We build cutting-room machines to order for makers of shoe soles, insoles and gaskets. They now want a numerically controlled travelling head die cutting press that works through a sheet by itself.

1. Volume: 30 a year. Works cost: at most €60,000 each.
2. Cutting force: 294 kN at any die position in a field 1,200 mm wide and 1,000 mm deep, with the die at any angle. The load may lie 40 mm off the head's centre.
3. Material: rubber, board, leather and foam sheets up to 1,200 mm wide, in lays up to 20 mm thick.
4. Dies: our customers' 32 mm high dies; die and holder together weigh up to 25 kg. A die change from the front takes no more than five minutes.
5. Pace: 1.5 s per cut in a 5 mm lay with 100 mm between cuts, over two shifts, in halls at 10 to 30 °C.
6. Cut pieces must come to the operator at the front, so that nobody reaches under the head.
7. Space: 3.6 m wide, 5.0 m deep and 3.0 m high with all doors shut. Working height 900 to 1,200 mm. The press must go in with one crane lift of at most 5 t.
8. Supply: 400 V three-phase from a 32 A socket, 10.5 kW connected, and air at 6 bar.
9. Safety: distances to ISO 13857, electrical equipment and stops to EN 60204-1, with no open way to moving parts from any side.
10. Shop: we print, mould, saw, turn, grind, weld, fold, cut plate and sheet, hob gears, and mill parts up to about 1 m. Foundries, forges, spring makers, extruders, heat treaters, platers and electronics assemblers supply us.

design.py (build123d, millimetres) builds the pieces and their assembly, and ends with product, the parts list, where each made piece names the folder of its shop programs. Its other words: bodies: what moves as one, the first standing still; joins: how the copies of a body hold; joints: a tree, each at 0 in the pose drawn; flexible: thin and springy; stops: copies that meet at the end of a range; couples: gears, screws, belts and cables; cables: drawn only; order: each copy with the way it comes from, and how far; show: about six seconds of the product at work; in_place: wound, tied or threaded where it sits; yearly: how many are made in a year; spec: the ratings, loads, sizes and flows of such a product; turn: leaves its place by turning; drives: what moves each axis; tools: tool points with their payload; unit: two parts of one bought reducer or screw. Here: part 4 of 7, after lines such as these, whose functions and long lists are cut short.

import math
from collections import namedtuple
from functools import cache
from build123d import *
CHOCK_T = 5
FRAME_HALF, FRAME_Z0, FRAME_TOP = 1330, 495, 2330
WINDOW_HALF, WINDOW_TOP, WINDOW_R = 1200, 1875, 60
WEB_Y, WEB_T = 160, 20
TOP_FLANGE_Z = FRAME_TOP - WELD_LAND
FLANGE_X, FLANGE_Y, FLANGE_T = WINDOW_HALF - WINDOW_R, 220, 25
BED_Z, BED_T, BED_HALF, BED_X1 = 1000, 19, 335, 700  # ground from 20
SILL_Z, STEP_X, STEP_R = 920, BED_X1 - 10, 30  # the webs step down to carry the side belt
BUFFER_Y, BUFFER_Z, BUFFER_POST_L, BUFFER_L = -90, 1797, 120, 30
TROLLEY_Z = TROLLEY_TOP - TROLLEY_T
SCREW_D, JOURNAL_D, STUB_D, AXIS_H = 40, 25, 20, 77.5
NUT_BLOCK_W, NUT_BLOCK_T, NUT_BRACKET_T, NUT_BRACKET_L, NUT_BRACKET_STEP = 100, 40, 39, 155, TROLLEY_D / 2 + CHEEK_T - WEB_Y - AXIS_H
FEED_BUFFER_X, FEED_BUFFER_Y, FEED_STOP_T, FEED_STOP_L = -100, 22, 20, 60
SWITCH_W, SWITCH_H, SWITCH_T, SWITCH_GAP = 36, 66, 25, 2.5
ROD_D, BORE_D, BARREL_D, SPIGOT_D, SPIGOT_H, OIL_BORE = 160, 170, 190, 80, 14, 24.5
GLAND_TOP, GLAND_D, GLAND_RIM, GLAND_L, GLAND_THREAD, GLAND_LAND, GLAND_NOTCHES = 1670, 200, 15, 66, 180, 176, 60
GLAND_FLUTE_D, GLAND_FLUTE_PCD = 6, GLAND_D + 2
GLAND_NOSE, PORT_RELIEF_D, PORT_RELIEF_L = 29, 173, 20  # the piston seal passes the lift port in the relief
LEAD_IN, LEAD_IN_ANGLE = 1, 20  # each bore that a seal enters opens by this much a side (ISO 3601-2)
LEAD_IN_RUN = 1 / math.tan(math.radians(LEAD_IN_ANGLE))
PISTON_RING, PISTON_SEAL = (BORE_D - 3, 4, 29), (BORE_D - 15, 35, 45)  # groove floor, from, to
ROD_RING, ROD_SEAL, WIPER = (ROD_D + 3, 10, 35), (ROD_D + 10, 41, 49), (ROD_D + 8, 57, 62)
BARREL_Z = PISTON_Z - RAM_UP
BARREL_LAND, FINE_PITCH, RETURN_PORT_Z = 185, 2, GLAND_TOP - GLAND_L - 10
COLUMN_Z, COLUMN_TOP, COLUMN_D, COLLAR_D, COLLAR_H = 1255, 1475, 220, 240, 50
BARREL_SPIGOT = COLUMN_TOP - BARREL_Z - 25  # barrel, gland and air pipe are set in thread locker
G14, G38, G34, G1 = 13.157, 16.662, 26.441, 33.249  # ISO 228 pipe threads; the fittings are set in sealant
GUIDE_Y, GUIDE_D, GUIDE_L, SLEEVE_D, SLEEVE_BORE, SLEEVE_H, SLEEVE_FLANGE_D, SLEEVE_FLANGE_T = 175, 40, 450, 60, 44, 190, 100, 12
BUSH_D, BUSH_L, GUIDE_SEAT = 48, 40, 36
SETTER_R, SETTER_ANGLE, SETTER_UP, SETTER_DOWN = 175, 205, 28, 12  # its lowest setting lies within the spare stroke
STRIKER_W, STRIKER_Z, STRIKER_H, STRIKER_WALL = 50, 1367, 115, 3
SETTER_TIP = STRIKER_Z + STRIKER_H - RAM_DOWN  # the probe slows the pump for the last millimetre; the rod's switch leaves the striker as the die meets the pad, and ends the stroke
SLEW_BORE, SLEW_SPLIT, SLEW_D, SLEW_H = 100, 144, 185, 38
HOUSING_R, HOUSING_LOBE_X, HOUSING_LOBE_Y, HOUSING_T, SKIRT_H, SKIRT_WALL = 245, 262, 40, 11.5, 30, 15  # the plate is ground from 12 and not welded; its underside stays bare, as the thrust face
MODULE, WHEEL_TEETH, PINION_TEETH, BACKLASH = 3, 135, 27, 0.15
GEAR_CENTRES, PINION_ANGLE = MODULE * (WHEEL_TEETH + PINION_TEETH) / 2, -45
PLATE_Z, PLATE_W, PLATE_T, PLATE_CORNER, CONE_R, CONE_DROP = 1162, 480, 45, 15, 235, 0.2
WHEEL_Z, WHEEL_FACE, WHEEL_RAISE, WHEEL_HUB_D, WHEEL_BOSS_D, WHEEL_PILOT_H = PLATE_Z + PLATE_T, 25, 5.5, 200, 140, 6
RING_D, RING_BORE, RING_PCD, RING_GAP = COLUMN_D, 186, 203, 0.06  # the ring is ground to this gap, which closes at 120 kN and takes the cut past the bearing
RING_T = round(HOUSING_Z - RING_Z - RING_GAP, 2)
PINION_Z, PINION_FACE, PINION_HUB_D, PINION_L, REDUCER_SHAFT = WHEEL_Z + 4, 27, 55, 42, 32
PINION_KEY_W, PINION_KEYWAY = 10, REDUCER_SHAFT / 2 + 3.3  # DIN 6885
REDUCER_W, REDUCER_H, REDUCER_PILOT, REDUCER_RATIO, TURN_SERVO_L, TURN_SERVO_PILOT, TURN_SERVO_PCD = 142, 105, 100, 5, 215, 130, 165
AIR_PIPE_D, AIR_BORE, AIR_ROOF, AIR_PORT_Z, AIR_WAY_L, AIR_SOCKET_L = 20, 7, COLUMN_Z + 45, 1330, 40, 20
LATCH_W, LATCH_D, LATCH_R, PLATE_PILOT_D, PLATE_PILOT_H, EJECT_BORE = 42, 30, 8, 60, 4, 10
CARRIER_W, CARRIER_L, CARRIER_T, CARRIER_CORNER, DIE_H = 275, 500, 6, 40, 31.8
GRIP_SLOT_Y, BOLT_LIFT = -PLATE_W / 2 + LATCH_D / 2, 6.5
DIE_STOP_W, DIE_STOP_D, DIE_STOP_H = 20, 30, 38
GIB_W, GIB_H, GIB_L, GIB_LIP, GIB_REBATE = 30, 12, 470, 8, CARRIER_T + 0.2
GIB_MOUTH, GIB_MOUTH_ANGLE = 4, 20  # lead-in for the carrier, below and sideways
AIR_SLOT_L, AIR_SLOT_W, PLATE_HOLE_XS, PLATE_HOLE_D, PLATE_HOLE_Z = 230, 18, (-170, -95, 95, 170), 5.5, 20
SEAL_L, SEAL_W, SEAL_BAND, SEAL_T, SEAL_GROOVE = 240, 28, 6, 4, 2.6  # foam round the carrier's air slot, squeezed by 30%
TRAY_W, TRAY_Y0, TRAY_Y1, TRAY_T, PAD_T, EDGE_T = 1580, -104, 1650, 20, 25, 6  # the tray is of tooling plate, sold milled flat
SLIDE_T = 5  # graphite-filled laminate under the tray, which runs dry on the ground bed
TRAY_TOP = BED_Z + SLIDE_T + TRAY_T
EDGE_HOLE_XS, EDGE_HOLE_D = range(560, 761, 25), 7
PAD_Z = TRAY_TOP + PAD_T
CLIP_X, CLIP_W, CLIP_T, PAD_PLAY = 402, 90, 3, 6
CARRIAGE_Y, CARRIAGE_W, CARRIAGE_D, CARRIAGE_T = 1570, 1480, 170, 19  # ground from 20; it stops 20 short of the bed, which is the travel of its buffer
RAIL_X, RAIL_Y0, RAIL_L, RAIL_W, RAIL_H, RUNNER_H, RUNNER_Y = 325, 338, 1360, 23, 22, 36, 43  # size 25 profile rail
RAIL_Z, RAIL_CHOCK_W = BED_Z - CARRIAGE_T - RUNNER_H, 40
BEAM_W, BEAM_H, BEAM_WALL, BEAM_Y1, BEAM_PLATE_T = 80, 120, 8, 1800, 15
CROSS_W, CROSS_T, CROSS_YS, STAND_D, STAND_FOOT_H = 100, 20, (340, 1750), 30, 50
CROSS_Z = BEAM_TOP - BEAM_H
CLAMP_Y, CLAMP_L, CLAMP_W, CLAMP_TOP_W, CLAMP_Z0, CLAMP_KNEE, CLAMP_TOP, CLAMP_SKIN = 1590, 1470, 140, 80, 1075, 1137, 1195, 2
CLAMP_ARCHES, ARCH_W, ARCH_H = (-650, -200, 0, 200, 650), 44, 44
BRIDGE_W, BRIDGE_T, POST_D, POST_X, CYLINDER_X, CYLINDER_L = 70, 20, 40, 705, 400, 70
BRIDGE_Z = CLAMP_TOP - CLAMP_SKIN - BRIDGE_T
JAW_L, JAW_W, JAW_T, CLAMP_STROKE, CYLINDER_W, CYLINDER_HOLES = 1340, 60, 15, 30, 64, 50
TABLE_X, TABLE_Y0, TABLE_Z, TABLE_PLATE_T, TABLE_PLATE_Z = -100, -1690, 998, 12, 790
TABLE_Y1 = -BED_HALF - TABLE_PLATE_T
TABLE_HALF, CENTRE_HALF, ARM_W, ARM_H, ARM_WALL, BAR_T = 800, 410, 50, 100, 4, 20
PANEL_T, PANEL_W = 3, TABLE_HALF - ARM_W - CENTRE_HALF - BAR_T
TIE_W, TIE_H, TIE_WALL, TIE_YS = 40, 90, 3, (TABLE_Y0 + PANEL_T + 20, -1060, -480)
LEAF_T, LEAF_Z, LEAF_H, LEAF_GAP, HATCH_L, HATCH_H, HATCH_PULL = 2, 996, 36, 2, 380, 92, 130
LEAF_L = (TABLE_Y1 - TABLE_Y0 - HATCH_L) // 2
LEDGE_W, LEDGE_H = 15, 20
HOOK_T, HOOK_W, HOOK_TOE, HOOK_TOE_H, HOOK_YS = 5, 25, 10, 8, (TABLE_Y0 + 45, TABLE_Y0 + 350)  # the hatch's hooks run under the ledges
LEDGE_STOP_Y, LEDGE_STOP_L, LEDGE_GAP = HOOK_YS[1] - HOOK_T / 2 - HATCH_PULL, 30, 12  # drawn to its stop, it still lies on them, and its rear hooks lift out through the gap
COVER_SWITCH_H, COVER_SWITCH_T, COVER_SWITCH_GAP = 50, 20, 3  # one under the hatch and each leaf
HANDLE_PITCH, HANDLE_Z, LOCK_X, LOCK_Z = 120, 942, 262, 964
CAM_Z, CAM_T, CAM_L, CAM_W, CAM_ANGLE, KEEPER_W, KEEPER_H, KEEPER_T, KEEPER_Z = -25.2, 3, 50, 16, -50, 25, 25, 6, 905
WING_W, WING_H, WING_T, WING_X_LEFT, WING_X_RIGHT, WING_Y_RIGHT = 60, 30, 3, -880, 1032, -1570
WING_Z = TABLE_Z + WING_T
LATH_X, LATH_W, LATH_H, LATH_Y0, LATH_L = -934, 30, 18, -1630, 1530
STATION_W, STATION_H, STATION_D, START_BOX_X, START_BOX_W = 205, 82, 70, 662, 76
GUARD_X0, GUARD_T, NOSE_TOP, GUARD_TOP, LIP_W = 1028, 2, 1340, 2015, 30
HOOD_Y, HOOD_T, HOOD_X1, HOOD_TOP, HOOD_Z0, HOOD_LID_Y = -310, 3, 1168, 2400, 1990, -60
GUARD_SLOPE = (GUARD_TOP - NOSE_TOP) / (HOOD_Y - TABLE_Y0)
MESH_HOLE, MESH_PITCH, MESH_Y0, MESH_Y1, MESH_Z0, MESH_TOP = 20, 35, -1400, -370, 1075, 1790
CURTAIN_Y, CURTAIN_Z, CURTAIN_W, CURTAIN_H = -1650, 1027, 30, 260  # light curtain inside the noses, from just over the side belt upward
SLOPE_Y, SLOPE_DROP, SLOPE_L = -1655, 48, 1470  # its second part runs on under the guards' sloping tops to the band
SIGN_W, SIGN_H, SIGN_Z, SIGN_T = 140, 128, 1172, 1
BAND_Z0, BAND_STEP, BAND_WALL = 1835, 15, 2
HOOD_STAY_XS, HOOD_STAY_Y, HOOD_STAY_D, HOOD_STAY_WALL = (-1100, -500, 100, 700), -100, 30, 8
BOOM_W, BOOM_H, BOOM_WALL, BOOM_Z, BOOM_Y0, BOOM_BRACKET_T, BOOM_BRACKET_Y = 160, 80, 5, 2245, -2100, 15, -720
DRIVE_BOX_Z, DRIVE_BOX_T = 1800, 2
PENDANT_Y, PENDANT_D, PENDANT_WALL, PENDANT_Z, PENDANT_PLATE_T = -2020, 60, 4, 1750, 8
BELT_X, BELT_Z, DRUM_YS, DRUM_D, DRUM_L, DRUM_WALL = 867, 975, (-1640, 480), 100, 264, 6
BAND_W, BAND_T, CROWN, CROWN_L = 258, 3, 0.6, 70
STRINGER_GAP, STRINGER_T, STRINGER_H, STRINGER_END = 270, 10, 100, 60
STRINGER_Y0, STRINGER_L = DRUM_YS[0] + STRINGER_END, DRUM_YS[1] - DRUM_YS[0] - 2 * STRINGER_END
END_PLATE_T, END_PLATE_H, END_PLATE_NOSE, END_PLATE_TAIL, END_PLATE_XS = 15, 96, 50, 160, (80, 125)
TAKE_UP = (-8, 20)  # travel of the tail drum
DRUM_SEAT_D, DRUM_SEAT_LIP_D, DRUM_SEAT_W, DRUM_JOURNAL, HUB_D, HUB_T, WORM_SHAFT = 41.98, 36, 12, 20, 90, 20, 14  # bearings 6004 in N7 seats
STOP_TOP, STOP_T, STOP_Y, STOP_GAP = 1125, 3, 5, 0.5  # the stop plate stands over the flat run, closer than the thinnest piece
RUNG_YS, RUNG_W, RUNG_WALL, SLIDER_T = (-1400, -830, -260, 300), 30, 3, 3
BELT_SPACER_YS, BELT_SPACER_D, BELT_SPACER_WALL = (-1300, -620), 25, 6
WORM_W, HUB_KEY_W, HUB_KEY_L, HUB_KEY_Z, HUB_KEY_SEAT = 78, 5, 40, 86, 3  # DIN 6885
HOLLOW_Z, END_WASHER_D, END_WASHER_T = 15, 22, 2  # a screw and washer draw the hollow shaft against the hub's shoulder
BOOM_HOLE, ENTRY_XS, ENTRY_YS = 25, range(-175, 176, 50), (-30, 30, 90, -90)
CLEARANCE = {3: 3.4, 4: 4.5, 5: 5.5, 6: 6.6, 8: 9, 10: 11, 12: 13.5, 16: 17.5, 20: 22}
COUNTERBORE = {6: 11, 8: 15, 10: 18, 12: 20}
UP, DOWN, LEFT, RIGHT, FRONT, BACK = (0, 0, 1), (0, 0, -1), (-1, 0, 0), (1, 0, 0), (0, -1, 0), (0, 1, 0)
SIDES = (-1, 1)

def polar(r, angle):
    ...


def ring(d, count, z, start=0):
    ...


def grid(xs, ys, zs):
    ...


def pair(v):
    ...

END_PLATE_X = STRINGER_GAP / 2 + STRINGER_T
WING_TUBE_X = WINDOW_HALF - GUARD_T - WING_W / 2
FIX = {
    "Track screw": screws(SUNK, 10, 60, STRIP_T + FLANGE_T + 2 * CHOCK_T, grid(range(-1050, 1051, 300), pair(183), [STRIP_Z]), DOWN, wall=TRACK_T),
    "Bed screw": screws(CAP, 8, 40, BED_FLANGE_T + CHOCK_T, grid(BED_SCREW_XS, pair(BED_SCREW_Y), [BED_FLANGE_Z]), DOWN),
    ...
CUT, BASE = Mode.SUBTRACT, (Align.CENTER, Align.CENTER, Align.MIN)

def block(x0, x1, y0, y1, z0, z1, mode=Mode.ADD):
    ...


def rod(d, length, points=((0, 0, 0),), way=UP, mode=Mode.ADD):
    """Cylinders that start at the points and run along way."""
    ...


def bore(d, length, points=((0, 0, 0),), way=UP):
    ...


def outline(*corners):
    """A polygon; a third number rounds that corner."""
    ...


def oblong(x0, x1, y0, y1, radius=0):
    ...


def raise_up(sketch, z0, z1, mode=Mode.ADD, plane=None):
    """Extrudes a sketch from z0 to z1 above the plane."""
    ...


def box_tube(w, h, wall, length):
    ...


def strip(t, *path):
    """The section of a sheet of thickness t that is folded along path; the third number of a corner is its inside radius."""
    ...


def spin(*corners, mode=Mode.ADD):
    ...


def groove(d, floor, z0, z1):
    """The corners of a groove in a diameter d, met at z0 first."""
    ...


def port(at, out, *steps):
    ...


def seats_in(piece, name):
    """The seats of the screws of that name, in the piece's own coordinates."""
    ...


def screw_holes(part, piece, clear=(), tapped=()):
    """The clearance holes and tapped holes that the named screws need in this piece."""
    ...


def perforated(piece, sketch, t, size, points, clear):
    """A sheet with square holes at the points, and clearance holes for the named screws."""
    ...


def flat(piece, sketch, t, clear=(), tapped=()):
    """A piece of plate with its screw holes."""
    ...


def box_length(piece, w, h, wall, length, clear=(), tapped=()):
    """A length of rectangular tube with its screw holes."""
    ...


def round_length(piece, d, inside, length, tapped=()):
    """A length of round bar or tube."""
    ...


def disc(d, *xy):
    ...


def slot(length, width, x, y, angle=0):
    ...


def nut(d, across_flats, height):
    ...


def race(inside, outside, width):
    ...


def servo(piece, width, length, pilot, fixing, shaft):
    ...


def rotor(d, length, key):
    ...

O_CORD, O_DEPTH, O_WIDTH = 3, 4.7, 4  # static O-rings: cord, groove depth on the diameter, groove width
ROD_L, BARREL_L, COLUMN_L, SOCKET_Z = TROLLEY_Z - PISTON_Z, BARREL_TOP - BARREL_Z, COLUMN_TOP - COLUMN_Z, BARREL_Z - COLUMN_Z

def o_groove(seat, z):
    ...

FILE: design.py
def o_ring(seat):
    with BuildPart() as p:
        Torus((seat - O_DEPTH + O_CORD) / 2, O_CORD / 2)
    return p.part


def make_spigot_seal():
    return o_ring(SPIGOT_D)


def make_piston_seal():
    return race(PISTON_SEAL[0], BORE_D + 2.4, PISTON_SEAL[2] - PISTON_SEAL[1])


def make_piston_ring():
    return race(PISTON_RING[0], BORE_D - 0.06, PISTON_RING[2] - PISTON_RING[1])


def make_barrel():
    with BuildPart() as p:
        seat = BARREL_L - GLAND_L + GLAND_RIM
        land, relief = seat + GLAND_NOSE - 3, seat - PORT_RELIEF_L
        spin((BORE_D, 0, 1), (BARREL_LAND - 0.1, 0, 1), *o_groove(BARREL_LAND, 7), (BARREL_LAND - 0.1, BARREL_SPIGOT), (BARREL_D, BARREL_SPIGOT, 1.5), (BARREL_D, BARREL_L, 0.5), (GLAND_THREAD, BARREL_L),
             (GLAND_THREAD, land + 5), (GLAND_THREAD + 1, land + 5), (GLAND_THREAD + 1, land), (GLAND_LAND + 2 * LEAD_IN, land), (GLAND_LAND, land - LEAD_IN * LEAD_IN_RUN), (GLAND_LAND, seat),
             (PORT_RELIEF_D, seat), (PORT_RELIEF_D, relief), (BORE_D, relief - (PORT_RELIEF_D - BORE_D) / 2 * LEAD_IN_RUN))
        bore(G38, 20, [(BARREL_D / 2, 0, RETURN_PORT_Z - BARREL_Z)], LEFT)  # G3/8 port that lifts the ram
    return p.part


def make_barrel_seal():
    return o_ring(BARREL_LAND)


def make_gland():
    with BuildPart() as p:
        inside, rim = ROD_D + 0.5, GLAND_L - GLAND_RIM
        spin((inside, 0, 0.5), (GLAND_LAND - 0.1, 0, 1), *o_groove(GLAND_LAND, 6), (GLAND_LAND - 0.1, GLAND_NOSE), (GLAND_THREAD, GLAND_NOSE, 1.5), *groove(GLAND_THREAD, GLAND_THREAD - 3, rim - 4, rim)[:3],
             (GLAND_D, rim, 0.5), (GLAND_D, GLAND_L, 0.5), (inside, GLAND_L, 0.5), *groove(inside, *WIPER)[::-1], *groove(inside, *ROD_SEAL)[::-1], *groove(inside, *ROD_RING)[::-1])
        bore(GLAND_FLUTE_D, GLAND_RIM, ring(GLAND_FLUTE_PCD, GLAND_NOTCHES, rim))  # flutes for the spanner
    return p.part


def make_gland_seal():
    return o_ring(GLAND_LAND)


def make_rod_ring():
    return race(ROD_D + 0.06, ROD_RING[0], ROD_RING[2] - ROD_RING[1])


def make_rod_seal():
    return race(ROD_D - 1.6, ROD_SEAL[0], ROD_SEAL[2] - ROD_SEAL[1])


def make_wiper():
    return race(ROD_D - 1, WIPER[0], WIPER[2] - WIPER[1])


def make_column():
    with BuildPart() as p:
        roof, neck, relief = AIR_ROOF - COLUMN_Z, COLUMN_L - COLLAR_H, SOCKET_Z + BARREL_SPIGOT - 2
        spin((0, roof), (SLEW_SPLIT + 6, roof), (SLEW_SPLIT + 6, SLEW_H), (SLEW_D, SLEW_H), (SLEW_D, 0, 0.5), (COLUMN_D, 0, 0.5), (COLUMN_D, neck), (COLLAR_D, neck, 1), (COLLAR_D, COLUMN_L, 2),
             (BARREL_D, COLUMN_L), (BARREL_D, relief + 5), (BARREL_D + 1, relief + 5), (BARREL_D + 1, relief), (BARREL_LAND + 2 * LEAD_IN, relief),
             (BARREL_LAND, relief - LEAD_IN * LEAD_IN_RUN), (BARREL_LAND, SOCKET_Z), (0, SOCKET_Z))
        port((0, 0, roof), DOWN, (16, 16), (14, AIR_WAY_L))  # air way to the die
        port((*polar(COLUMN_D / 2, 35), AIR_PORT_Z - COLUMN_Z), (*polar(1, 35), 0), (G14, 13), (11.8, COLUMN_D / 2 - 2))
        screw_holes(p, "Column", tapped=["Slewing screw", "Housing screw", "Striker screw"])
    return p.part


def make_air_pipe():
    with BuildPart() as p:
        tip, d = COLUMN_Z - 10 - AIR_ROOF, AIR_PIPE_D - 0.1
        spin((AIR_BORE, tip), (d, tip, 1), *o_groove(AIR_PIPE_D, tip + 6), (d, 0), *groove(16, 13, 0, 4)[1:], (16, 12, 1.3), (AIR_BORE, 12))
    return p.part


def make_air_seal():
    return o_ring(AIR_PIPE_D)


def make_guide_rod():
    return round_length("Guide rod", GUIDE_D, 0, GUIDE_L + GUIDE_SEAT, ["Guide screw"])


def make_guide_sleeve():
    with BuildPart() as p:
        spin((SLEEVE_BORE, 0), (SLEEVE_D, 0), (SLEEVE_D, SLEEVE_H, 1), (BUSH_D, SLEEVE_H, 0.5), (BUSH_D, SLEEVE_H - BUSH_L), (SLEEVE_BORE, SLEEVE_H - BUSH_L))
    return p.part


def make_sleeve_flange():
    return flat("Sleeve flange", disc(SLEEVE_FLANGE_D + 6) - disc(SLEEVE_BORE), SLEEVE_FLANGE_T, ["Sleeve screw"])


def make_guide_bush():
    return race(GUIDE_D + 0.12, BUSH_D + 0.08, BUSH_L)  # pressing closes the bore to 0.05 of play


def make_stroke_setter():
    with BuildPart() as p:
        raise_up(oblong(-30, 48, -60, 60, 6), -8, 0)
        rod(40, 41, way=DOWN)
        raise_up(oblong(-48, 48, -137, -45, 12), -40, 40, plane=Plane.XZ)
        rod(22, 80, grid(pair(42), [-40], (-130, -52)), BACK)
        block(-20, 20, -20, 20, -141, -41)
        rod(30, 34, [(-48, 0, -110)], LEFT)
        spin((0, -226), (92, -226, 10), (92, -141, 6), (0, -141))  # motor
        bore(16.1, 105, [(0, 0, -226)])
        screw_holes(p, "Stroke setter", ["Setter screw"])
    return p.part


def make_setter_rod():
    with BuildPart() as p:
        spin((0, SETTER_TIP - TROLLEY_Z), (16, SETTER_TIP - TROLLEY_Z, 1), (16, -160), (0, -160))
    return p.part


def make_striker():
    with BuildPart() as p:
        box_tube(STRIKER_W, STRIKER_W, STRIKER_WALL, STRIKER_H)
        bore(11, STRIKER_W, [(0, 0, seat.position.Z) for seat in seats_in("Striker", "Striker screw")], RIGHT)
        screw_holes(p, "Striker", ["Striker screw"])
    return p.part


def make_striker_spacer():
    return flat("Striker spacer", oblong(-12.5, 12.5, -20, 20), SETTER_R - (COLLAR_D + STRIKER_W) / 2, ["Striker screw"])


def make_stroke_probe():
    with BuildPart() as p:
        raise_up(oblong(-31, 31, -15, 15, 5), -6, 0)
        rod(30, 250, way=DOWN)
        bore(8.2, 170, [(0, 0, -250)])
        screw_holes(p, "Stroke probe", ["Probe screw"])
    return p.part


def make_probe_rod():
    with BuildPart() as p:
        raise_up(oblong(-23, 23, -8, 8, 3), 0, 6)
        rod(8, 365)
        screw_holes(p, "Probe rod", ["Probe foot screw"])
    return p.part


# ---- Turning head
def make_slewing_outer():
    return flat("Slewing outer", disc(SLEW_D) - disc(SLEW_SPLIT + 0.1), SLEW_H, ["Slewing screw"])


def make_slewing_inner():
    return flat("Slewing inner", disc(SLEW_SPLIT) - disc(SLEW_BORE), SLEW_H, tapped=["Wheel screw"])


def housing_outline(inset):
    r, x, y = HOUSING_R - inset, HOUSING_LOBE_X - inset, HOUSING_LOBE_Y - inset
    return disc(2 * r) + outline((0, -r), (x, -r, 20 - inset), (x, y), (0, y))


def make_housing_plate():
    sketch = housing_outline(0) - disc(SLEW_D - 7) - disc(REDUCER_PILOT + 0.3, polar(GEAR_CENTRES, PINION_ANGLE))
    return flat("Housing plate", sketch, HOUSING_T, ["Housing screw", "Reducer screw", "Rib screw"], ["Sleeve screw", "Probe foot screw", "Skirt screw"])


def make_housing_skirt():
    return flat("Housing skirt", housing_outline(0) - housing_outline(SKIRT_WALL), SKIRT_H, ["Skirt screw"])


def make_housing_rib():
    return flat("Housing rib", outline((-70, 0), (0, 0), (0, 62), (-4, 62), (-70, 4)), 8, tapped=["Rib screw"])


def gear_outline(teeth):
    """Involute teeth of 20 degrees, the first one on x."""
    pitch, pressure = MODULE * teeth / 2, math.radians(20)
    base, tip, root = pitch * math.cos(pressure), pitch + MODULE, pitch - 1.25 * MODULE
    involute = lambda r: math.tan(math.acos(base / r)) - math.acos(base / r)
    half = lambda r: math.degrees((math.pi * MODULE / 2 - BACKLASH) / (2 * pitch) + involute(pitch) - involute(r))
    start, step = max(base, pitch - 0.95 * MODULE) + 0.05, 360 / teeth
    toe = min(half(start) + math.degrees(0.3 * MODULE / root), 0.48 * step)
    flank = [(start, half(start)), (pitch, half(pitch)), (tip, half(tip))]
    blend = [(root, toe), (root + 0.3 * (start - root), half(start) + 0.32 * (toe - half(start))), flank[0]]
    arcs = [[(r, -a) for r, a in blend], [(r, -a) for r, a in flank], [(tip, -half(tip)), (tip, 0), (tip, half(tip))], flank[::-1], blend[::-1], [(root, toe), (root, step / 2), (root, step - toe)]]
    return Face(Wire([Edge.make_three_point_arc(*[polar(r, a + k * step) for r, a in arc]) for k in range(teeth) for arc in arcs]))


def wheel_blank(tip=MODULE * (WHEEL_TEETH + 2)):
    """The gear wheel as turned."""
    rim, boss = WHEEL_RAISE + WHEEL_FACE, COLUMN_Z - WHEEL_Z
    top = boss + WHEEL_PILOT_H
    with BuildPart() as p:
        spin((EJECT_BORE, -PLATE_PILOT_H), (PLATE_PILOT_D - 0.04, -PLATE_PILOT_H, 0.5), (PLATE_PILOT_D - 0.04, 0), (WHEEL_HUB_D, 0), (WHEEL_HUB_D, WHEEL_RAISE), (tip, WHEEL_RAISE), (tip, rim),
             (WHEEL_BOSS_D, rim), (WHEEL_BOSS_D, boss, 0.5), (SLEW_BORE - 0.02, boss), (SLEW_BORE - 0.02, top, 0.5), (AIR_PIPE_D, top, 1), (AIR_PIPE_D, top - AIR_SOCKET_L), (EJECT_BORE, top - AIR_SOCKET_L))
    return p.part


def make_gear_wheel():
    with BuildPart() as p:
        add(wheel_blank(WHEEL_HUB_D + 100))
        screw_holes(p, "Gear wheel", ["Wheel screw"], ["Head plate screw", "Ring screw"])
        raise_up(gear_outline(WHEEL_TEETH) - disc(WHEEL_HUB_D + 50), WHEEL_RAISE, WHEEL_RAISE + WHEEL_FACE)
    return p.part


def make_thrust_ring():
    return flat("Thrust ring", disc(RING_D) - disc(RING_BORE), RING_T, ["Ring screw"])


def pinion_blank(tip=MODULE * (PINION_TEETH + 2)):
    """The pinion as turned."""
    with BuildPart() as p:
        spin((REDUCER_SHAFT, 0, 0.5), (tip, 0), (tip, PINION_FACE), (PINION_HUB_D, PINION_FACE), (PINION_HUB_D, PINION_L, 0.5), (REDUCER_SHAFT, PINION_L, 0.5))
    return p.part


def make_pinion():
    with BuildPart() as p:
        add(pinion_blank(PINION_HUB_D + 10))
        raise_up(gear_outline(PINION_TEETH) - disc(PINION_HUB_D), 0, PINION_FACE)
        block(0, PINION_KEYWAY, *pair(PINION_KEY_W / 2), 0, PINION_L, CUT)
        screw_holes(p, "Pinion", tapped=["Pinion grub"])
    return p.part


def make_reducer():
    with BuildPart() as p:
        half = REDUCER_W / 2
        raise_up(oblong(-half, half, -half, half, 4), 0, REDUCER_H)
        spin((60, -3), (REDUCER_PILOT, -3), (REDUCER_PILOT, 0), (60, 0))
        bore(REDUCER_SHAFT + 0.1, 40)
        bore(50.1, REDUCER_H - 40, [(0, 0, 40)])
        bore(TURN_SERVO_PILOT + 0.05, 4, [(0, 0, REDUCER_H)], DOWN)
        screw_holes(p, "Reducer", tapped=["Reducer screw", "Turning servo screw"])
    return p.part


def make_reducer_output():
    with BuildPart() as p:
        tip = PINION_Z - COLUMN_Z
        spin((0, tip), (REDUCER_SHAFT, tip, 1), (REDUCER_SHAFT, 40), (0, 40))
        block(0, REDUCER_SHAFT / 2 + 3, -5, 5, tip + 3, -6)
    return p.part


def make_reducer_input():
    with BuildPart() as p:
        spin((0, 40.5), (50, 40.5), (50, REDUCER_H - 6), (24, REDUCER_H - 6), (24, REDUCER_H - 50), (0, REDUCER_H - 50))
        block(-4, 4, 0, 14.8, REDUCER_H - 50, REDUCER_H - 6, CUT)
    return p.part


def make_turning_servo():
    return servo("Turning servo", REDUCER_W, TURN_SERVO_L, TURN_SERVO_PILOT, "Turning servo screw", 24)


def make_turning_rotor():
    return rotor(24, 50, 8)


def head_plate_outline():
    half, short, notch = PLATE_W / 2, PLATE_W / 2 - PLATE_CORNER, LATCH_W / 2
    return outline((-short, -half), (-notch, -half), (-notch, LATCH_D - half, LATCH_R), (notch, LATCH_D - half, LATCH_R), (notch, -half), (short, -half), (half, -short), (half, short),
                   (short, half), (-short, half), (-half, short), (-half, -short))


def seal_line(out=0):
    return slot(SEAL_L + 2 * out, SEAL_W + 2 * out, 0, 0, 90)


def make_carrier_seal():
    return flat("Carrier seal", seal_line(SEAL_BAND / 2) - seal_line(-SEAL_BAND / 2), SEAL_T)


def make_head_plate():
    with BuildPart() as p:
        raise_up(head_plate_outline(), 0, PLATE_T)
        spin((2 * CONE_R, PLATE_T), (2 * PLATE_W, PLATE_T - CONE_DROP * (PLATE_W - CONE_R)), (2 * PLATE_W, PLATE_T), mode=CUT)
        bore(PLATE_PILOT_D, PLATE_PILOT_H + 0.5, [(0, 0, PLATE_T)], DOWN)
        bore(EJECT_BORE + 1, PLATE_T)
        raise_up(seal_line(SEAL_BAND / 2) - seal_line(-SEAL_BAND / 2), 0, SEAL_GROOVE, CUT)
        for x in PLATE_HOLE_XS:
            port((x, -PLATE_W / 2, PLATE_HOLE_Z), FRONT, (PLATE_HOLE_D, 12))
        screw_holes(p, "Head plate", ["Head plate screw"], ["Gib screw", "Latch screw", "Die stop screw"])
    return p.part


GIB_MOUTH_L = GIB_MOUTH / math.sin(math.radians(GIB_MOUTH_ANGLE))


def gib_mouth(end):
    """The plane of the ramp at that end of the gib, from where it leaves the lip."""
    return Plane(Pos(0, end * (GIB_L / 2 - polar(GIB_MOUTH_L, GIB_MOUTH_ANGLE)[0]), -GIB_REBATE) * Rot(-end * GIB_MOUTH_ANGLE, 0, 0))


def gib_flare(end):
    """Two points on the side wall of that mouth, in the plane of its ramp."""
    return [(k * GIB_MOUTH, end * k * GIB_MOUTH_L) for k in (-0.5, 2)]


def make_gib():
    with BuildPart() as p:
        block(-GIB_LIP, GIB_W - GIB_LIP, -GIB_L / 2, GIB_L / 2, -GIB_H, 0)
        block(-GIB_LIP, 0, -GIB_L / 2, GIB_L / 2, -GIB_REBATE, 0, CUT)
        for end in SIDES:
            a, b = gib_flare(end)
            raise_up(outline(a, b, (-2 * GIB_LIP, b[1]), (-2 * GIB_LIP, a[1])), 0, 2 * GIB_H, CUT, gib_mouth(end))
        screw_holes(p, "Gib", ["Gib screw"])
    return p.part


def make_die_latch():
    with BuildPart() as p:
        w, d = LATCH_W / 2 - 0.2, LATCH_D / 2
        raise_up(outline((-w, -d), (w, -d), (w, d, 8.5), (-w, d, 8.5)), 0, PLATE_T - 2)
        block(-15.1, 15.1, -12.2, 12.2, 0, 3, CUT)
        block(-17.1, 17.1, -12.2, 12.2, 3, 6 + BOLT_LIFT, CUT)
        screw_holes(p, "Die latch", ["Latch screw"])
    return p.part


def make_latch_bolt():
    """It drops into the carrier's hand slot, where a finger lifts it; the carrier rides in under its 30 degree ramp."""
    with BuildPart() as p:
        half, tip = 12.1, 0.5 - CARRIER_T
        raise_up(outline((-half, 6), (-half, 0.5), (-half + CARRIER_T / math.tan(math.radians(30)), tip), (half, tip), (half, 6)), -15, 15, plane=Plane.YZ)
        block(-17, 17, -half, half, 3, 6)
    return p.part


def make_die_stop():
    lip = (CARRIER_L - PLATE_W) / 2
    return flat("Die stop", outline((0, 1), (lip, 1), (lip, -CARRIER_T), (DIE_STOP_D, -CARRIER_T), (DIE_STOP_D, DIE_STOP_H), (0, DIE_STOP_H)), DIE_STOP_W, ["Die stop screw"])


def make_die_carrier():
    w, l = CARRIER_W / 2, CARRIER_L / 2
    sketch = outline((-w, l, 5), (-w, CARRIER_CORNER - l), (CARRIER_CORNER - w, -l), (w - CARRIER_CORNER, -l), (w, CARRIER_CORNER - l), (w, l, 5))
    reversed_latch = slot(56, 25, 0, -GRIP_SLOT_Y)  # it latches also if it goes in the wrong way round
    return flat("Die carrier", sketch - slot(100, 25, 0, GRIP_SLOT_Y) - reversed_latch - slot(AIR_SLOT_L, AIR_SLOT_W, 0, 0, 90), CARRIER_T, ["Die screw"])


def make_die():
    """A sole die of bevelled steel band, 3 thick, with two tapped struts."""
    with BuildPart() as p:
        sole = outline((-36, -145, 32), (36, -145, 32), (36, -10, 200), (56, 80, 120), (32, 160, 30), (-34, 160, 30), (-50, 70, 150), (-33, -15, 200))
        raise_up(sole, -DIE_H, 0)
        chamfer(p.edges().group_by(Axis.Z)[0], 2.6)
        raise_up(Sketch([Face(sole.wire().offset_2d(-3))]), -DIE_H, 0, CUT)
        for y in (-70, 60):
            raise_up(sole & oblong(-70, 70, y - 7, y + 7), -8, 0)
        screw_holes(p, "Die", tapped=["Die screw"])
    return p.part


# ---- Feeder
def make_feed_beam():
    return box_length("Feed beam", BEAM_W, BEAM_H, BEAM_WALL, BEAM_Y1 - WEB_Y - BEAM_PLATE_T, tapped=["Rail screw", "Switch screw"])


def make_beam_plate():
    return flat("Beam plate", oblong(-82, 82, -69, 69, 8), BEAM_PLATE_T, ["Feeder screw"])


def cross_bar(piece):
    return flat(piece, oblong(-RAIL_X - BEAM_W / 2 - 10, RAIL_X + BEAM_W / 2 + 10, -CROSS_W / 2, CROSS_W / 2), CROSS_T, tapped=["Block screw"])


def make_front_cross_bar():
    return cross_bar("Front cross bar")


def make_rear_cross_bar():
    return cross_bar("Rear cross bar")


def make_front_feed_stop():
    return flat("Front feed stop", oblong(-FEED_STOP_L, 0, 0, AXIS_H + FEED_BUFFER_Y + 25), FEED_STOP_T)


def make_rear_feed_stop():
    nose, z = CARRIAGE_Y + NUT_BLOCK_T / 2 + BUFFER_L - CROSS_YS[1] + CROSS_W / 2, AXIS_H - FEED_BUFFER_Y
    return flat("Rear feed stop", outline((0, 0), (FEED_STOP_L, 0), (FEED_STOP_L, z + 25), (nose, z + 25), (nose, z - 25)), FEED_STOP_T)


def make_stand():
    with BuildPart() as p:
        rod(STAND_D, CROSS_Z - CROSS_T - STAND_FOOT_H)
        port((0, 0, 0), DOWN, (16, 40), (14, 46))
    return p.part


def make_stand_foot():
    with BuildPart() as p:
        spin((0, 0), (100, 0), (100, 10), (36, 24), (16, 24), (16, 80, 1), (0, 80))
    return p.part


def make_stand_nut():
    return nut(16, 24, 14.8)


def rail_section(play):
    w = RAIL_W / 2 + play
    return outline((-w, 0), (w, 0), (w, 7), (w - 3, 10), (w - 3, 13), (w, 16), (w, RAIL_H + play), (-w, RAIL_H + play), (-w, 16), (3 - w, 13), (3 - w, 10), (-w, 7))


def make_rail_chock():
    return flat("Rail chock", oblong(*pair(RAIL_CHOCK_W / 2), 0, RAIL_L), CHOCK_T, ["Rail screw"])


def make_rail():
    with BuildPart() as p:
        raise_up(rail_section(0), -RAIL_L, 0, plane=Plane.XZ)
        screw_holes(p, "Rail", ["Rail screw"])
    return p.part


def make_runner():
    with BuildPart() as p:
        raise_up(oblong(-24, 24, 5, RUNNER_H, 1) - rail_section(0.03), -40, 40, plane=Plane.XZ)
        screw_holes(p, "Runner", tapped=["Runner screw"])
    return p.part


def make_carriage():
    return flat("Carriage", oblong(-CARRIAGE_W / 2, CARRIAGE_W / 2, -CARRIAGE_D / 2, CARRIAGE_D / 2, 10), CARRIAGE_T, ["Runner screw", "Nut block screw", "Tray screw", "Post screw"])


def make_slide_sheet():
    return flat("Slide sheet", oblong(-TRAY_W / 2, TRAY_W / 2, 0, TRAY_Y1 - TRAY_Y0), SLIDE_T, ["Post screw", "Tray screw"])

def make_tray():
    return flat("Tray", oblong(-TRAY_W / 2, TRAY_W / 2, 0, TRAY_Y1 - TRAY_Y0), TRAY_T, ["Post screw"], ["Tray screw", "Edge screw", "Clip screw"])


def make_cutting_pad():
    """Its notches leave it room to grow round the clamp's posts, and let it slide out to the front."""
    length = TRAY_Y1 - TRAY_Y0
    notches = [slot(2 * (TRAY_Y1 - CLAMP_Y + POST_D / 2 + PAD_PLAY), POST_D + PAD_PLAY, x, length, 90) for x in pair(POST_X)]
    return flat("Cutting pad", oblong(-TRAY_W / 2, TRAY_W / 2, 0, length) - notches, PAD_T)


def make_tray_edge():
    """It sweeps scraps off the bed ahead of the slide sheet."""
    holes = disc(EDGE_HOLE_D, *[(x, SLIDE_T + TRAY_T / 2 - 1) for x in EDGE_HOLE_XS if abs(x - 700) > 20])
    return flat("Tray edge", oblong(-TRAY_W / 2, TRAY_W / 2, 0, SLIDE_T + TRAY_T + 3) - holes, EDGE_T, ["Edge screw", "Clip screw"])


def make_pad_clip():
    mid = CLIP_T / 2
    return flat("Pad clip", strip(CLIP_T, (-mid, BED_Z + 3 - PAD_Z), (-mid, mid, CLIP_T), (24, mid)), CLIP_W, ["Clip screw"])


def make_clamp_post():
    return round_length("Clamp post", POST_D, 0, BRIDGE_Z - TRAY_TOP, ["Post screw", "Bridge screw"])


def make_clamp_bridge():
    half = CLAMP_L / 2 - CLAMP_SKIN - 2
    return flat("Clamp bridge", oblong(-half, half, -BRIDGE_W / 2, BRIDGE_W / 2), BRIDGE_T, ["Bridge screw"], ["Cylinder screw", "Cover screw"])


def make_clamp_cylinder():
    with BuildPart() as p:
        raise_up(oblong(*pair(CYLINDER_W / 2), *pair(CYLINDER_W / 2), 3), -CYLINDER_L, 0)
        bore(20.1, 55, [(0, 0, -CYLINDER_L)])
        screw_holes(p, "Clamp cylinder", ["Cylinder screw"])
    return p.part


def make_clamp_rod():
    with BuildPart() as p:
        rod(20, 60, [(0, 0, PAD_Z + CLAMP_STROKE + JAW_T - BRIDGE_Z)])
        screw_holes(p, "Clamp rod", tapped=["Jaw screw"])
    return p.part


def make_clamp_jaw():
    return flat("Clamp jaw", oblong(-JAW_L / 2, JAW_L / 2, -JAW_W / 2, JAW_W / 2), JAW_T, ["Jaw screw"])


def clamp_section(inset, radius):
    w, top, knee, high = CLAMP_W / 2 - inset, CLAMP_TOP_W / 2 - 0.6 * inset, CLAMP_KNEE - CLAMP_Z0 - 0.25 * inset, CLAMP_TOP - CLAMP_Z0 - inset
    return (-w, 0), (-w, knee, radius), (-top, high, radius), (top, high, radius), (w, knee, radius), (w, 0)


def make_clamp_cover():
    with BuildPart() as p:
        raise_up(strip(CLAMP_SKIN, *clamp_section(CLAMP_SKIN / 2, 3)), 0, CLAMP_L / 2)  # two halves for the brake's length
        for z in [z for z in CLAMP_ARCHES if z >= 0]:
            raise_up(slot(2 * ARCH_H, ARCH_W, 0, z), -CLAMP_W, CLAMP_W, CUT, Plane.YZ)
        screw_holes(p, "Clamp cover", ["Cover screw"])
    return p.part


def make_clamp_cover_end():
    return flat("Clamp cover end", outline(*clamp_section(CLAMP_SKIN + 0.05, 3)), CLAMP_SKIN)


# ---- Table
ARM_L = TABLE_Y1 - TABLE_Y0 - PANEL_T


def make_table_plate():
    half, top = WINDOW_HALF - GUARD_T, TABLE_Z - TABLE_PLATE_Z
    return flat("Table plate", oblong(-half, half, 0, top) - oblong(BED_X1, WING_X_RIGHT + 6, SILL_Z - 5 - TABLE_PLATE_Z, top + 20, 10), TABLE_PLATE_T, ["Table screw"])


def make_left_table_arm():
    return box_length("Left table arm", ARM_W, ARM_H, ARM_WALL, ARM_L)


def make_right_table_arm():
    with BuildPart() as p:
        box_tube(ARM_W, ARM_H, ARM_WALL, ARM_L)
        bore(COUNTERBORE[8], ARM_W / 2, [(0, *tuple(seat.position)[1:]) for seat in seats_in("Right table arm", "Belt frame screw")], LEFT)  # for the key
        screw_holes(p, "Right table arm", ["Belt frame screw"], ["Start box screw"])
    return p.part


def make_arm_cap():
    return flat("Arm cap", oblong(-ARM_W / 2, ARM_W / 2, -ARM_H / 2, ARM_H / 2, 1.5 * ARM_WALL), PANEL_T)


def make_table_bar():
    return flat("Table bar", oblong(-BAR_T / 2, BAR_T / 2, -ARM_H / 2, ARM_H / 2), TABLE_Y1 - TABLE_Y0)


def make_front_tie():
    return box_length("Front tie", TIE_W, TIE_H, TIE_WALL, PANEL_W, tapped=["Station screw"])


def make_table_tie():
    return box_length("Table tie", TIE_W, TIE_H, TIE_WALL, PANEL_W)


def make_ledge():
    return flat("Ledge", oblong(-LEDGE_W / 2, LEDGE_W / 2, -LEDGE_H / 2, LEDGE_H / 2), TABLE_Y1 - LEDGE_STOP_Y - LEDGE_GAP, tapped=["Cover switch screw"])


def make_front_ledge():
    """The nose under its rear end stops the hatch's hook."""
    nose, half, low = TABLE_Y0 + PANEL_T - LEDGE_STOP_Y, LEDGE_H / 2, -LEDGE_H / 2 - 12
    return flat("Front ledge", outline((nose, half), (nose, -half), (-LEDGE_STOP_L, -half, 5), (-LEDGE_STOP_L, low), (0, low), (0, half)), LEDGE_W, tapped=["Cover switch screw"])


def make_hatch_hook():
    under = -LEAF_H - LEDGE_H - 1
    low = under - HOOK_TOE_H
    return flat("Hatch hook", outline((-HOOK_W, -LEAF_T), (-HOOK_W, low, 5), (HOOK_TOE, low), (HOOK_TOE, under), (-1, under), (-1, -LEAF_T)), HOOK_T)


def make_cover_switch():
    return flat("Cover switch", oblong(*pair(SWITCH_W / 2), *pair(COVER_SWITCH_H / 2), 2), COVER_SWITCH_T, ["Cover switch screw"])


def make_left_wing_tube():
    return box_length("Left wing tube", WING_W, WING_H, WING_T, ARM_L, tapped=["Left guard screw"])


def make_right_wing_tube():
    return box_length("Right wing tube", WING_W, WING_H, WING_T, ARM_L, tapped=["Right guard screw"])


def make_wing_cap():
    return flat("Wing cap", oblong(-WING_W / 2, WING_W / 2, -WING_H / 2, WING_H / 2, 1.5 * WING_T), PANEL_T)


def make_wing_tie():
    return box_length("Wing tie", WING_H, WING_H, WING_T, WING_TUBE_X - WING_W / 2 + TABLE_X - TABLE_HALF)


def make_left_wing():
    wide, narrow = WING_X_LEFT + WINDOW_HALF - GUARD_T, WINDOW_HALF - FLANGE_X - 2 * GUARD_T
    short, long = -BED_HALF - 2 - TABLE_Y0, -WEB_Y - 2 - TABLE_Y0
    return flat("Left wing", outline((0, 0), (wide, 0), (wide, short), (narrow, short), (narrow, long), (0, long)), WING_T, ["Lath screw"])


def make_right_wing():
    return flat("Right wing", oblong(0, WINDOW_HALF - GUARD_T - WING_X_RIGHT, 0, -WEB_Y - 2 - WING_Y_RIGHT), WING_T)


def make_table_panel():
    mid, low = PANEL_T / 2, -TIE_H - 1.5 * PANEL_T
    return flat("Table panel", strip(PANEL_T, (ARM_L, -mid), (mid, -mid, PANEL_T), (mid, low, PANEL_T), (TIE_W, low)), PANEL_W - 2, ["Station screw"])


def pan(length, front_h):
    """A stainless panel whose four edges are folded down; its sides stand on the ledges."""
    w, l, mid, relief = CENTRE_HALF - LEAF_GAP, (length - LEAF_GAP) / 2, LEAF_T / 2, 2 * LEAF_T + 1
    raise_up(strip(LEAF_T, (mid - w, -LEAF_H), (mid - w, -mid, LEAF_T), (w - mid, -mid, LEAF_T), (w - mid, -LEAF_H)), relief - l, l - relief, plane=Plane.XZ)
    raise_up(strip(LEAF_T, (mid - l, -front_h), (mid - l, -mid, LEAF_T), (l - mid, -mid, LEAF_T), (l - mid, -25)), relief - w, w - relief, plane=Plane.YZ)


def make_table_leaf():
    with BuildPart() as p:
        pan(LEAF_L, 25)
    return p.part


def make_table_hatch():
    with BuildPart() as p:
        pan(HATCH_L, HATCH_H)
        bore(16.5, 10, [(LOCK_X - TABLE_X, -HATCH_L / 2, LOCK_Z - LEAF_Z)], BACK)
        screw_holes(p, "Table hatch", ["Handle screw"])
    return p.part


def bow_handle(piece, fixing):
    with BuildPart() as p:
        half = HANDLE_PITCH / 2
        raise_up(strip(16, (-half, 0), (-half, 34, 12), (half, 34, 12), (half, 0)), -10, 10, plane=Plane.XZ)
        fillet([e for e in p.edges() if abs(abs(e.center().Y) - 10) < 1e-6 and e.center().Z > 1], 5)
        screw_holes(p, piece, tapped=[fixing])
    return p.part


def make_hatch_handle():
    return bow_handle("Hatch handle", "Handle screw")


def make_hatch_lock():
    with BuildPart() as p:
        spin((10.1, -22), (16, -22), (16, 0), (24, 0), (24, 7, 2), (13.1, 7), (13.1, 4), (10.1, 4))
    return p.part


def two_flats(play=0):
    return disc(8 + play) & oblong(-5, 5, *pair(3 + play / 2))


def make_lock_plug():
    with BuildPart() as p:
        spin((0, CAM_Z + CAM_T), (10, CAM_Z + CAM_T), (10, 4), (13, 4), (13, 7), (0, 7))
        raise_up(two_flats(), CAM_Z + 0.5, CAM_Z + CAM_T)
        block(-5, 5, -1, 1, 4.5, 7, CUT)
        bore(FIX["Cam screw"].d, 12, [(0, 0, CAM_Z)])
    return p.part


def make_lock_cam():
    return flat("Lock cam", slot(CAM_L + CAM_W, CAM_W, CAM_L / 2, 0) - two_flats(0.3), CAM_T)


def make_lock_keeper():
    return flat("Lock keeper", oblong(-KEEPER_W, 0, 0, KEEPER_H), KEEPER_T)


def make_lock_nut():
    return nut(16, 24, 8)


def make_guide_lath():
    with BuildPart() as p:
        block(-LATH_W / 2, LATH_W / 2, 0, LATH_L, 0, LATH_H)
        for seat in seats_in("Guide lath", "Lath screw"):
            port((seat.position.X, seat.position.Y, 0), DOWN, (2.8, 14.5))
    return p.part


def make_button_station():
    with BuildPart() as p:
        raise_up(oblong(-STATION_W / 2, STATION_W / 2, -STATION_H, 0, 7), -STATION_D, 0)
        block(-126, 126, -3, 0, -38, -8)
        bore(7, 2, grid((-92, 0, 92), (-8, 8 - STATION_H), [0]), DOWN)
        screw_holes(p, "Button station", ["Station screw"])
    return p.part


def square_button(size):
    with BuildPart() as p:
        raise_up(oblong(-size / 2, size / 2, -size / 2, size / 2, 2), 0, 6)
        raise_up(oblong(3 - size / 2, size / 2 - 3, 3 - size / 2, size / 2 - 3, 1), 6, 9)
    return p.part


def make_off_button():
    return square_button(29)


def make_on_button():
    return square_button(29)


def make_stop_collar():
    return round_length("Stop collar", 60, 0, 2)


def make_stop_button():
    with BuildPart() as p:
        spin((0, 2), (28, 2), (28, 22), (40, 24), (40, 38, 4), (0, 38))
    return p.part


def make_start_box():
    with BuildPart() as p:
        half = START_BOX_W / 2
        raise_up(oblong(-half, half, -START_BOX_W - 14, -14, 6), -60, 0)
        block(-half + 4, half - 4, -14, 0, -50, -8)
        block(-3, 29, -4, 0, -112, -50)
        bore(7, 2, grid(pair(half - 8), (-22, -6 - START_BOX_W), [0]), DOWN)
        screw_holes(p, "Start box", ["Start box screw"])
    return p.part


def make_start_button():
    return square_button(31)


# ---- Guards, hood and boom
GUARD_L = HOOD_Y - 2 - TABLE_Y0


def roof_height(y, below):
    """The height above the wing of a line that runs so far below the guard's sloping top, at y behind its nose."""
    return NOSE_TOP - WING_Z + GUARD_SLOPE * y - below * math.hypot(1, GUARD_SLOPE)


def make_guard_side():
    t, low, web, top = GUARD_T, 1 - WING_H, -WEB_Y - TABLE_Y0, 1800 - WING_Z
    sketch = outline((t, low), (web - 2, low), (web - 2, 39), (web + WEB_T, 39), (web + WEB_T, top), (GUARD_L, top), (GUARD_L, roof_height(GUARD_L, t)), (t, roof_height(t, t), t))
    spots = [(y - TABLE_Y0, z - WING_Z) for y in range(MESH_Y1, MESH_Y0 - 1, -MESH_PITCH) for z in range(MESH_Z0, MESH_TOP, MESH_PITCH)]
    return perforated("Guard side", sketch, t, MESH_HOLE, [(y, z) for y, z in spots if z < roof_height(y, 55)], ["Left guard screw", "Left upright screw", "Curtain screw", "Slope screw"])


def make_guard_roof():
    mid = GUARD_T / 2
    return flat("Guard roof", strip(GUARD_T, (mid, 0), (mid, roof_height(mid, mid), GUARD_T), (GUARD_L, roof_height(GUARD_L, mid))), WINDOW_HALF - GUARD_X0, tapped=["Sign screw"])


def make_guard_lip():
    t = GUARD_T
    return flat("Guard lip", outline((t, 5), (LIP_W, 5), (LIP_W, roof_height(LIP_W, LIP_W), 3), (GUARD_L, roof_height(GUARD_L, LIP_W)), (GUARD_L, roof_height(GUARD_L, t)), (t, roof_height(t, t), t)), t)


def curtain_bar(piece, length=CURTAIN_H, fixing="Curtain screw"):
    with BuildPart() as p:
        half = CURTAIN_W / 2
        raise_up(oblong(-half, half, -half, half, 3), 0, length)
        block(half - 1, half, -5, 5, 3, length - 3, CUT)  # window
        screw_holes(p, piece, tapped=[fixing])
    return p.part


def make_slope_curtain():
    return curtain_bar("Slope curtain", SLOPE_L, "Slope screw")


def make_slope_mirror():
    return curtain_bar("Slope mirror", SLOPE_L, "Slope screw")


def make_light_curtain():
    return curtain_bar("Light curtain")


def make_curtain_mirror():
    return curtain_bar("Curtain mirror")


def make_sign_plate():
    return flat("Sign plate", oblong(-SIGN_W / 2, SIGN_W / 2, -SIGN_H / 2, SIGN_H / 2, 3), SIGN_T, ["Sign screw"])


def make_hood_front():
    top, drop, inner = HOOD_TOP - HOOD_Z0, DRIVE_BOX_Z - HOOD_Z0, -WINDOW_HALF - 3
    return flat("Hood front", outline((-FRAME_HALF, drop), (inner, drop), (inner, 0, 5), (HOOD_X1, 0), (HOOD_X1, top), (-FRAME_HALF, top)), HOOD_T)


def make_hood_lid():
    return flat("Hood lid", oblong(-FRAME_HALF, HOOD_X1, 0, HOOD_LID_Y - HOOD_Y - HOOD_T), HOOD_T, ["Hood screw"])


def make_hood_end():
    return flat("Hood end", oblong(0, -WEB_Y - HOOD_Y - 2 * HOOD_T, 0, HOOD_TOP - HOOD_T - HOOD_Z0), HOOD_T)


def make_band_rail():
    return box_length("Band rail", BAND_STEP, BAND_STEP, BAND_WALL, 2 * GUARD_X0 - 4)


def make_band():
    return flat("Band", oblong(2 - GUARD_X0, GUARD_X0 - 2, 0, GUARD_TOP - 2 - BAND_Z0), HOOD_T)


def make_hood_stay():
    return round_length("Hood stay", HOOD_STAY_D, HOOD_STAY_D - 2 * HOOD_STAY_WALL, HOOD_TOP - HOOD_T - TOP_FLANGE_Z)


def make_boom():
    with BuildPart() as p:
        box_tube(BOOM_W, BOOM_H, BOOM_WALL, WEB_Y - BOOM_Y0)
        bore(BOOM_HOLE, BOOM_H / 2, [(0, 0, WEB_Y - PENDANT_Y)], FRONT)  # cable way
        screw_holes(p, "Boom", tapped=["Boom screw", "Box screw"])
    return p.part


def make_boom_cap():
    return flat("Boom cap", oblong(-BOOM_W / 2, BOOM_W / 2, -BOOM_H / 2, BOOM_H / 2, 1.5 * BOOM_WALL), HOOD_T)


def make_pendant_tube():
    return round_length("Pendant tube", PENDANT_D, PENDANT_D - 2 * PENDANT_WALL, BOOM_Z - PENDANT_Z)


def make_pendant_plate():
    return flat("Pendant plate", oblong(-45, 45, -65, 65, 8) - disc(40), PENDANT_PLATE_T, ["Console screw"])


def make_console():
    with BuildPart() as p:
        raise_up(oblong(-180, 180, -270, 0, 14), -48, 48, plane=Plane.YZ)
        screw_holes(p, "Console", tapped=["Console screw"])
    return p.part


def make_console_screen():
    with BuildPart() as p:
        raise_up(oblong(-135, 135, -235, -30, 3), 48, 50, plane=Plane.YZ)
    return p.part


def make_drive_box():
    with BuildPart() as p:
        mid, high, wide = DRIVE_BOX_T / 2, BOOM_Z - DRIVE_BOX_Z, BOOM_W + BOOM_BRACKET_T
        raise_up(strip(DRIVE_BOX_T, (wide, HOOD_Y + mid), (-mid, HOOD_Y + mid, DRIVE_BOX_T), (-mid, WEB_Y + mid, DRIVE_BOX_T), (wide + 40, WEB_Y + mid)), 0, high)
        block(-DRIVE_BOX_T, 0, HOOD_Y + 10, WEB_Y - 10, high, high + 50)
        screw_holes(p, "Drive box", ["Box screw", "Box rear screw"])
    return p.part


def make_drive_box_floor():
    """Its tongue shuts the gap between hood and frame under the toothed belt."""
    y0, x1 = HOOD_Y + DRIVE_BOX_T, BOOM_W + BOOM_BRACKET_T - 2
    tongue = oblong(x1, x1 + FRAME_HALF - WINDOW_HALF - 1, HOOD_Y + HOOD_T + 2, -WEB_Y - 2)
    return flat("Drive box floor", outline((0, y0, DRIVE_BOX_T), (x1, y0), (x1, WEB_Y), (0, WEB_Y, DRIVE_BOX_T)) + tongue, DRIVE_BOX_T)


# ---- Side belt
def make_left_stringer():
    return flat("Left stringer", oblong(0, STRINGER_L, 0, STRINGER_H), STRINGER_T, tapped=["End plate screw", "Belt frame screw"])


def make_right_stringer():
    return flat("Right stringer", oblong(0, STRINGER_L, 0, STRINGER_H), STRINGER_T, tapped=["End plate screw"])


def make_rung():
    return box_length("Rung", RUNG_W, RUNG_W, RUNG_WALL, STRINGER_GAP)


def make_slider_bed():
    return flat("Slider bed", oblong(-STRINGER_GAP / 2, STRINGER_GAP / 2, 0, STRINGER_L), SLIDER_T)


def make_belt_spacer():
    return round_length("Belt spacer", BELT_SPACER_D, BELT_SPACER_D - 2 * BELT_SPACER_WALL, BELT_X - END_PLATE_X - TABLE_X - TABLE_HALF)


def make_drum():
    with BuildPart() as p:
        end, seat, inside = DRUM_L / 2, DRUM_L / 2 - HUB_T, DRUM_D - 2 * DRUM_WALL
        spin((HUB_D, -end, 0.5), (DRUM_D - CROWN, -end), (DRUM_D, CROWN_L - end), (DRUM_D, end - CROWN_L), (DRUM_D - CROWN, end), (HUB_D, end, 0.5),
             (HUB_D, seat), (inside, seat), (inside, -seat), (HUB_D, -seat))
    return p.part


def hub(*tip):
    shoulder = HUB_T + END_PLATE_X - DRUM_L / 2
    spin((0, 0), (HUB_D - 0.05, 0, 1), (HUB_D - 0.05, HUB_T, 0.5), (25, HUB_T), (25, shoulder), (DRUM_JOURNAL + 0.01, shoulder), (DRUM_JOURNAL + 0.01, shoulder + DRUM_SEAT_W, 0.5),
         *(tip or [(0, shoulder + DRUM_SEAT_W)]))


def hub_keyseat():
    return slot(HUB_KEY_L, HUB_KEY_W, 0, HUB_KEY_Z, 90)


def make_drive_hub():
    with BuildPart() as p:
        shoulder = HUB_T + END_PLATE_X - DRUM_L / 2
        start, step, end = shoulder + DRUM_SEAT_W, shoulder + END_PLATE_T + HOLLOW_Z, shoulder + END_PLATE_T + WORM_W - 2
        hub((DRUM_JOURNAL - 2, start), (DRUM_JOURNAL - 2, step), (WORM_SHAFT - 0.02, step), (WORM_SHAFT - 0.02, end, 1), (0, end))
        screw_holes(p, "Drive hub", tapped=["Hub screw"])
        raise_up(hub_keyseat(), -WORM_SHAFT / 2, HUB_KEY_SEAT - WORM_SHAFT / 2, CUT, Plane.XZ)
    return p.part


def make_drum_hub():
    with BuildPart() as p:
        hub()
    return p.part


def make_drum_bearing_inner():
    return race(DRUM_JOURNAL, 27, DRUM_SEAT_W)


def make_drum_bearing_outer():
    return race(27.1, round(DRUM_SEAT_D), DRUM_SEAT_W)


def end_plate_outline(upstand):
    """upstand: 1 or -1 for the post that holds the stop plate; 0 for a take-up plate."""
    half = END_PLATE_H / 2
    sketch = outline((-END_PLATE_NOSE, -half, 16), (END_PLATE_TAIL, -half), (END_PLATE_TAIL, half), (-END_PLATE_NOSE, half, 16))
    return sketch + oblong(STOP_Y, STOP_Y + 20, *sorted((0, upstand * (STOP_TOP - BELT_Z)))) if upstand else sketch


def take_up_slots():
    return [slot(TAKE_UP[1] - TAKE_UP[0] + CLEARANCE[8], CLEARANCE[8], x + sum(TAKE_UP) / 2, 0) for x in END_PLATE_XS]
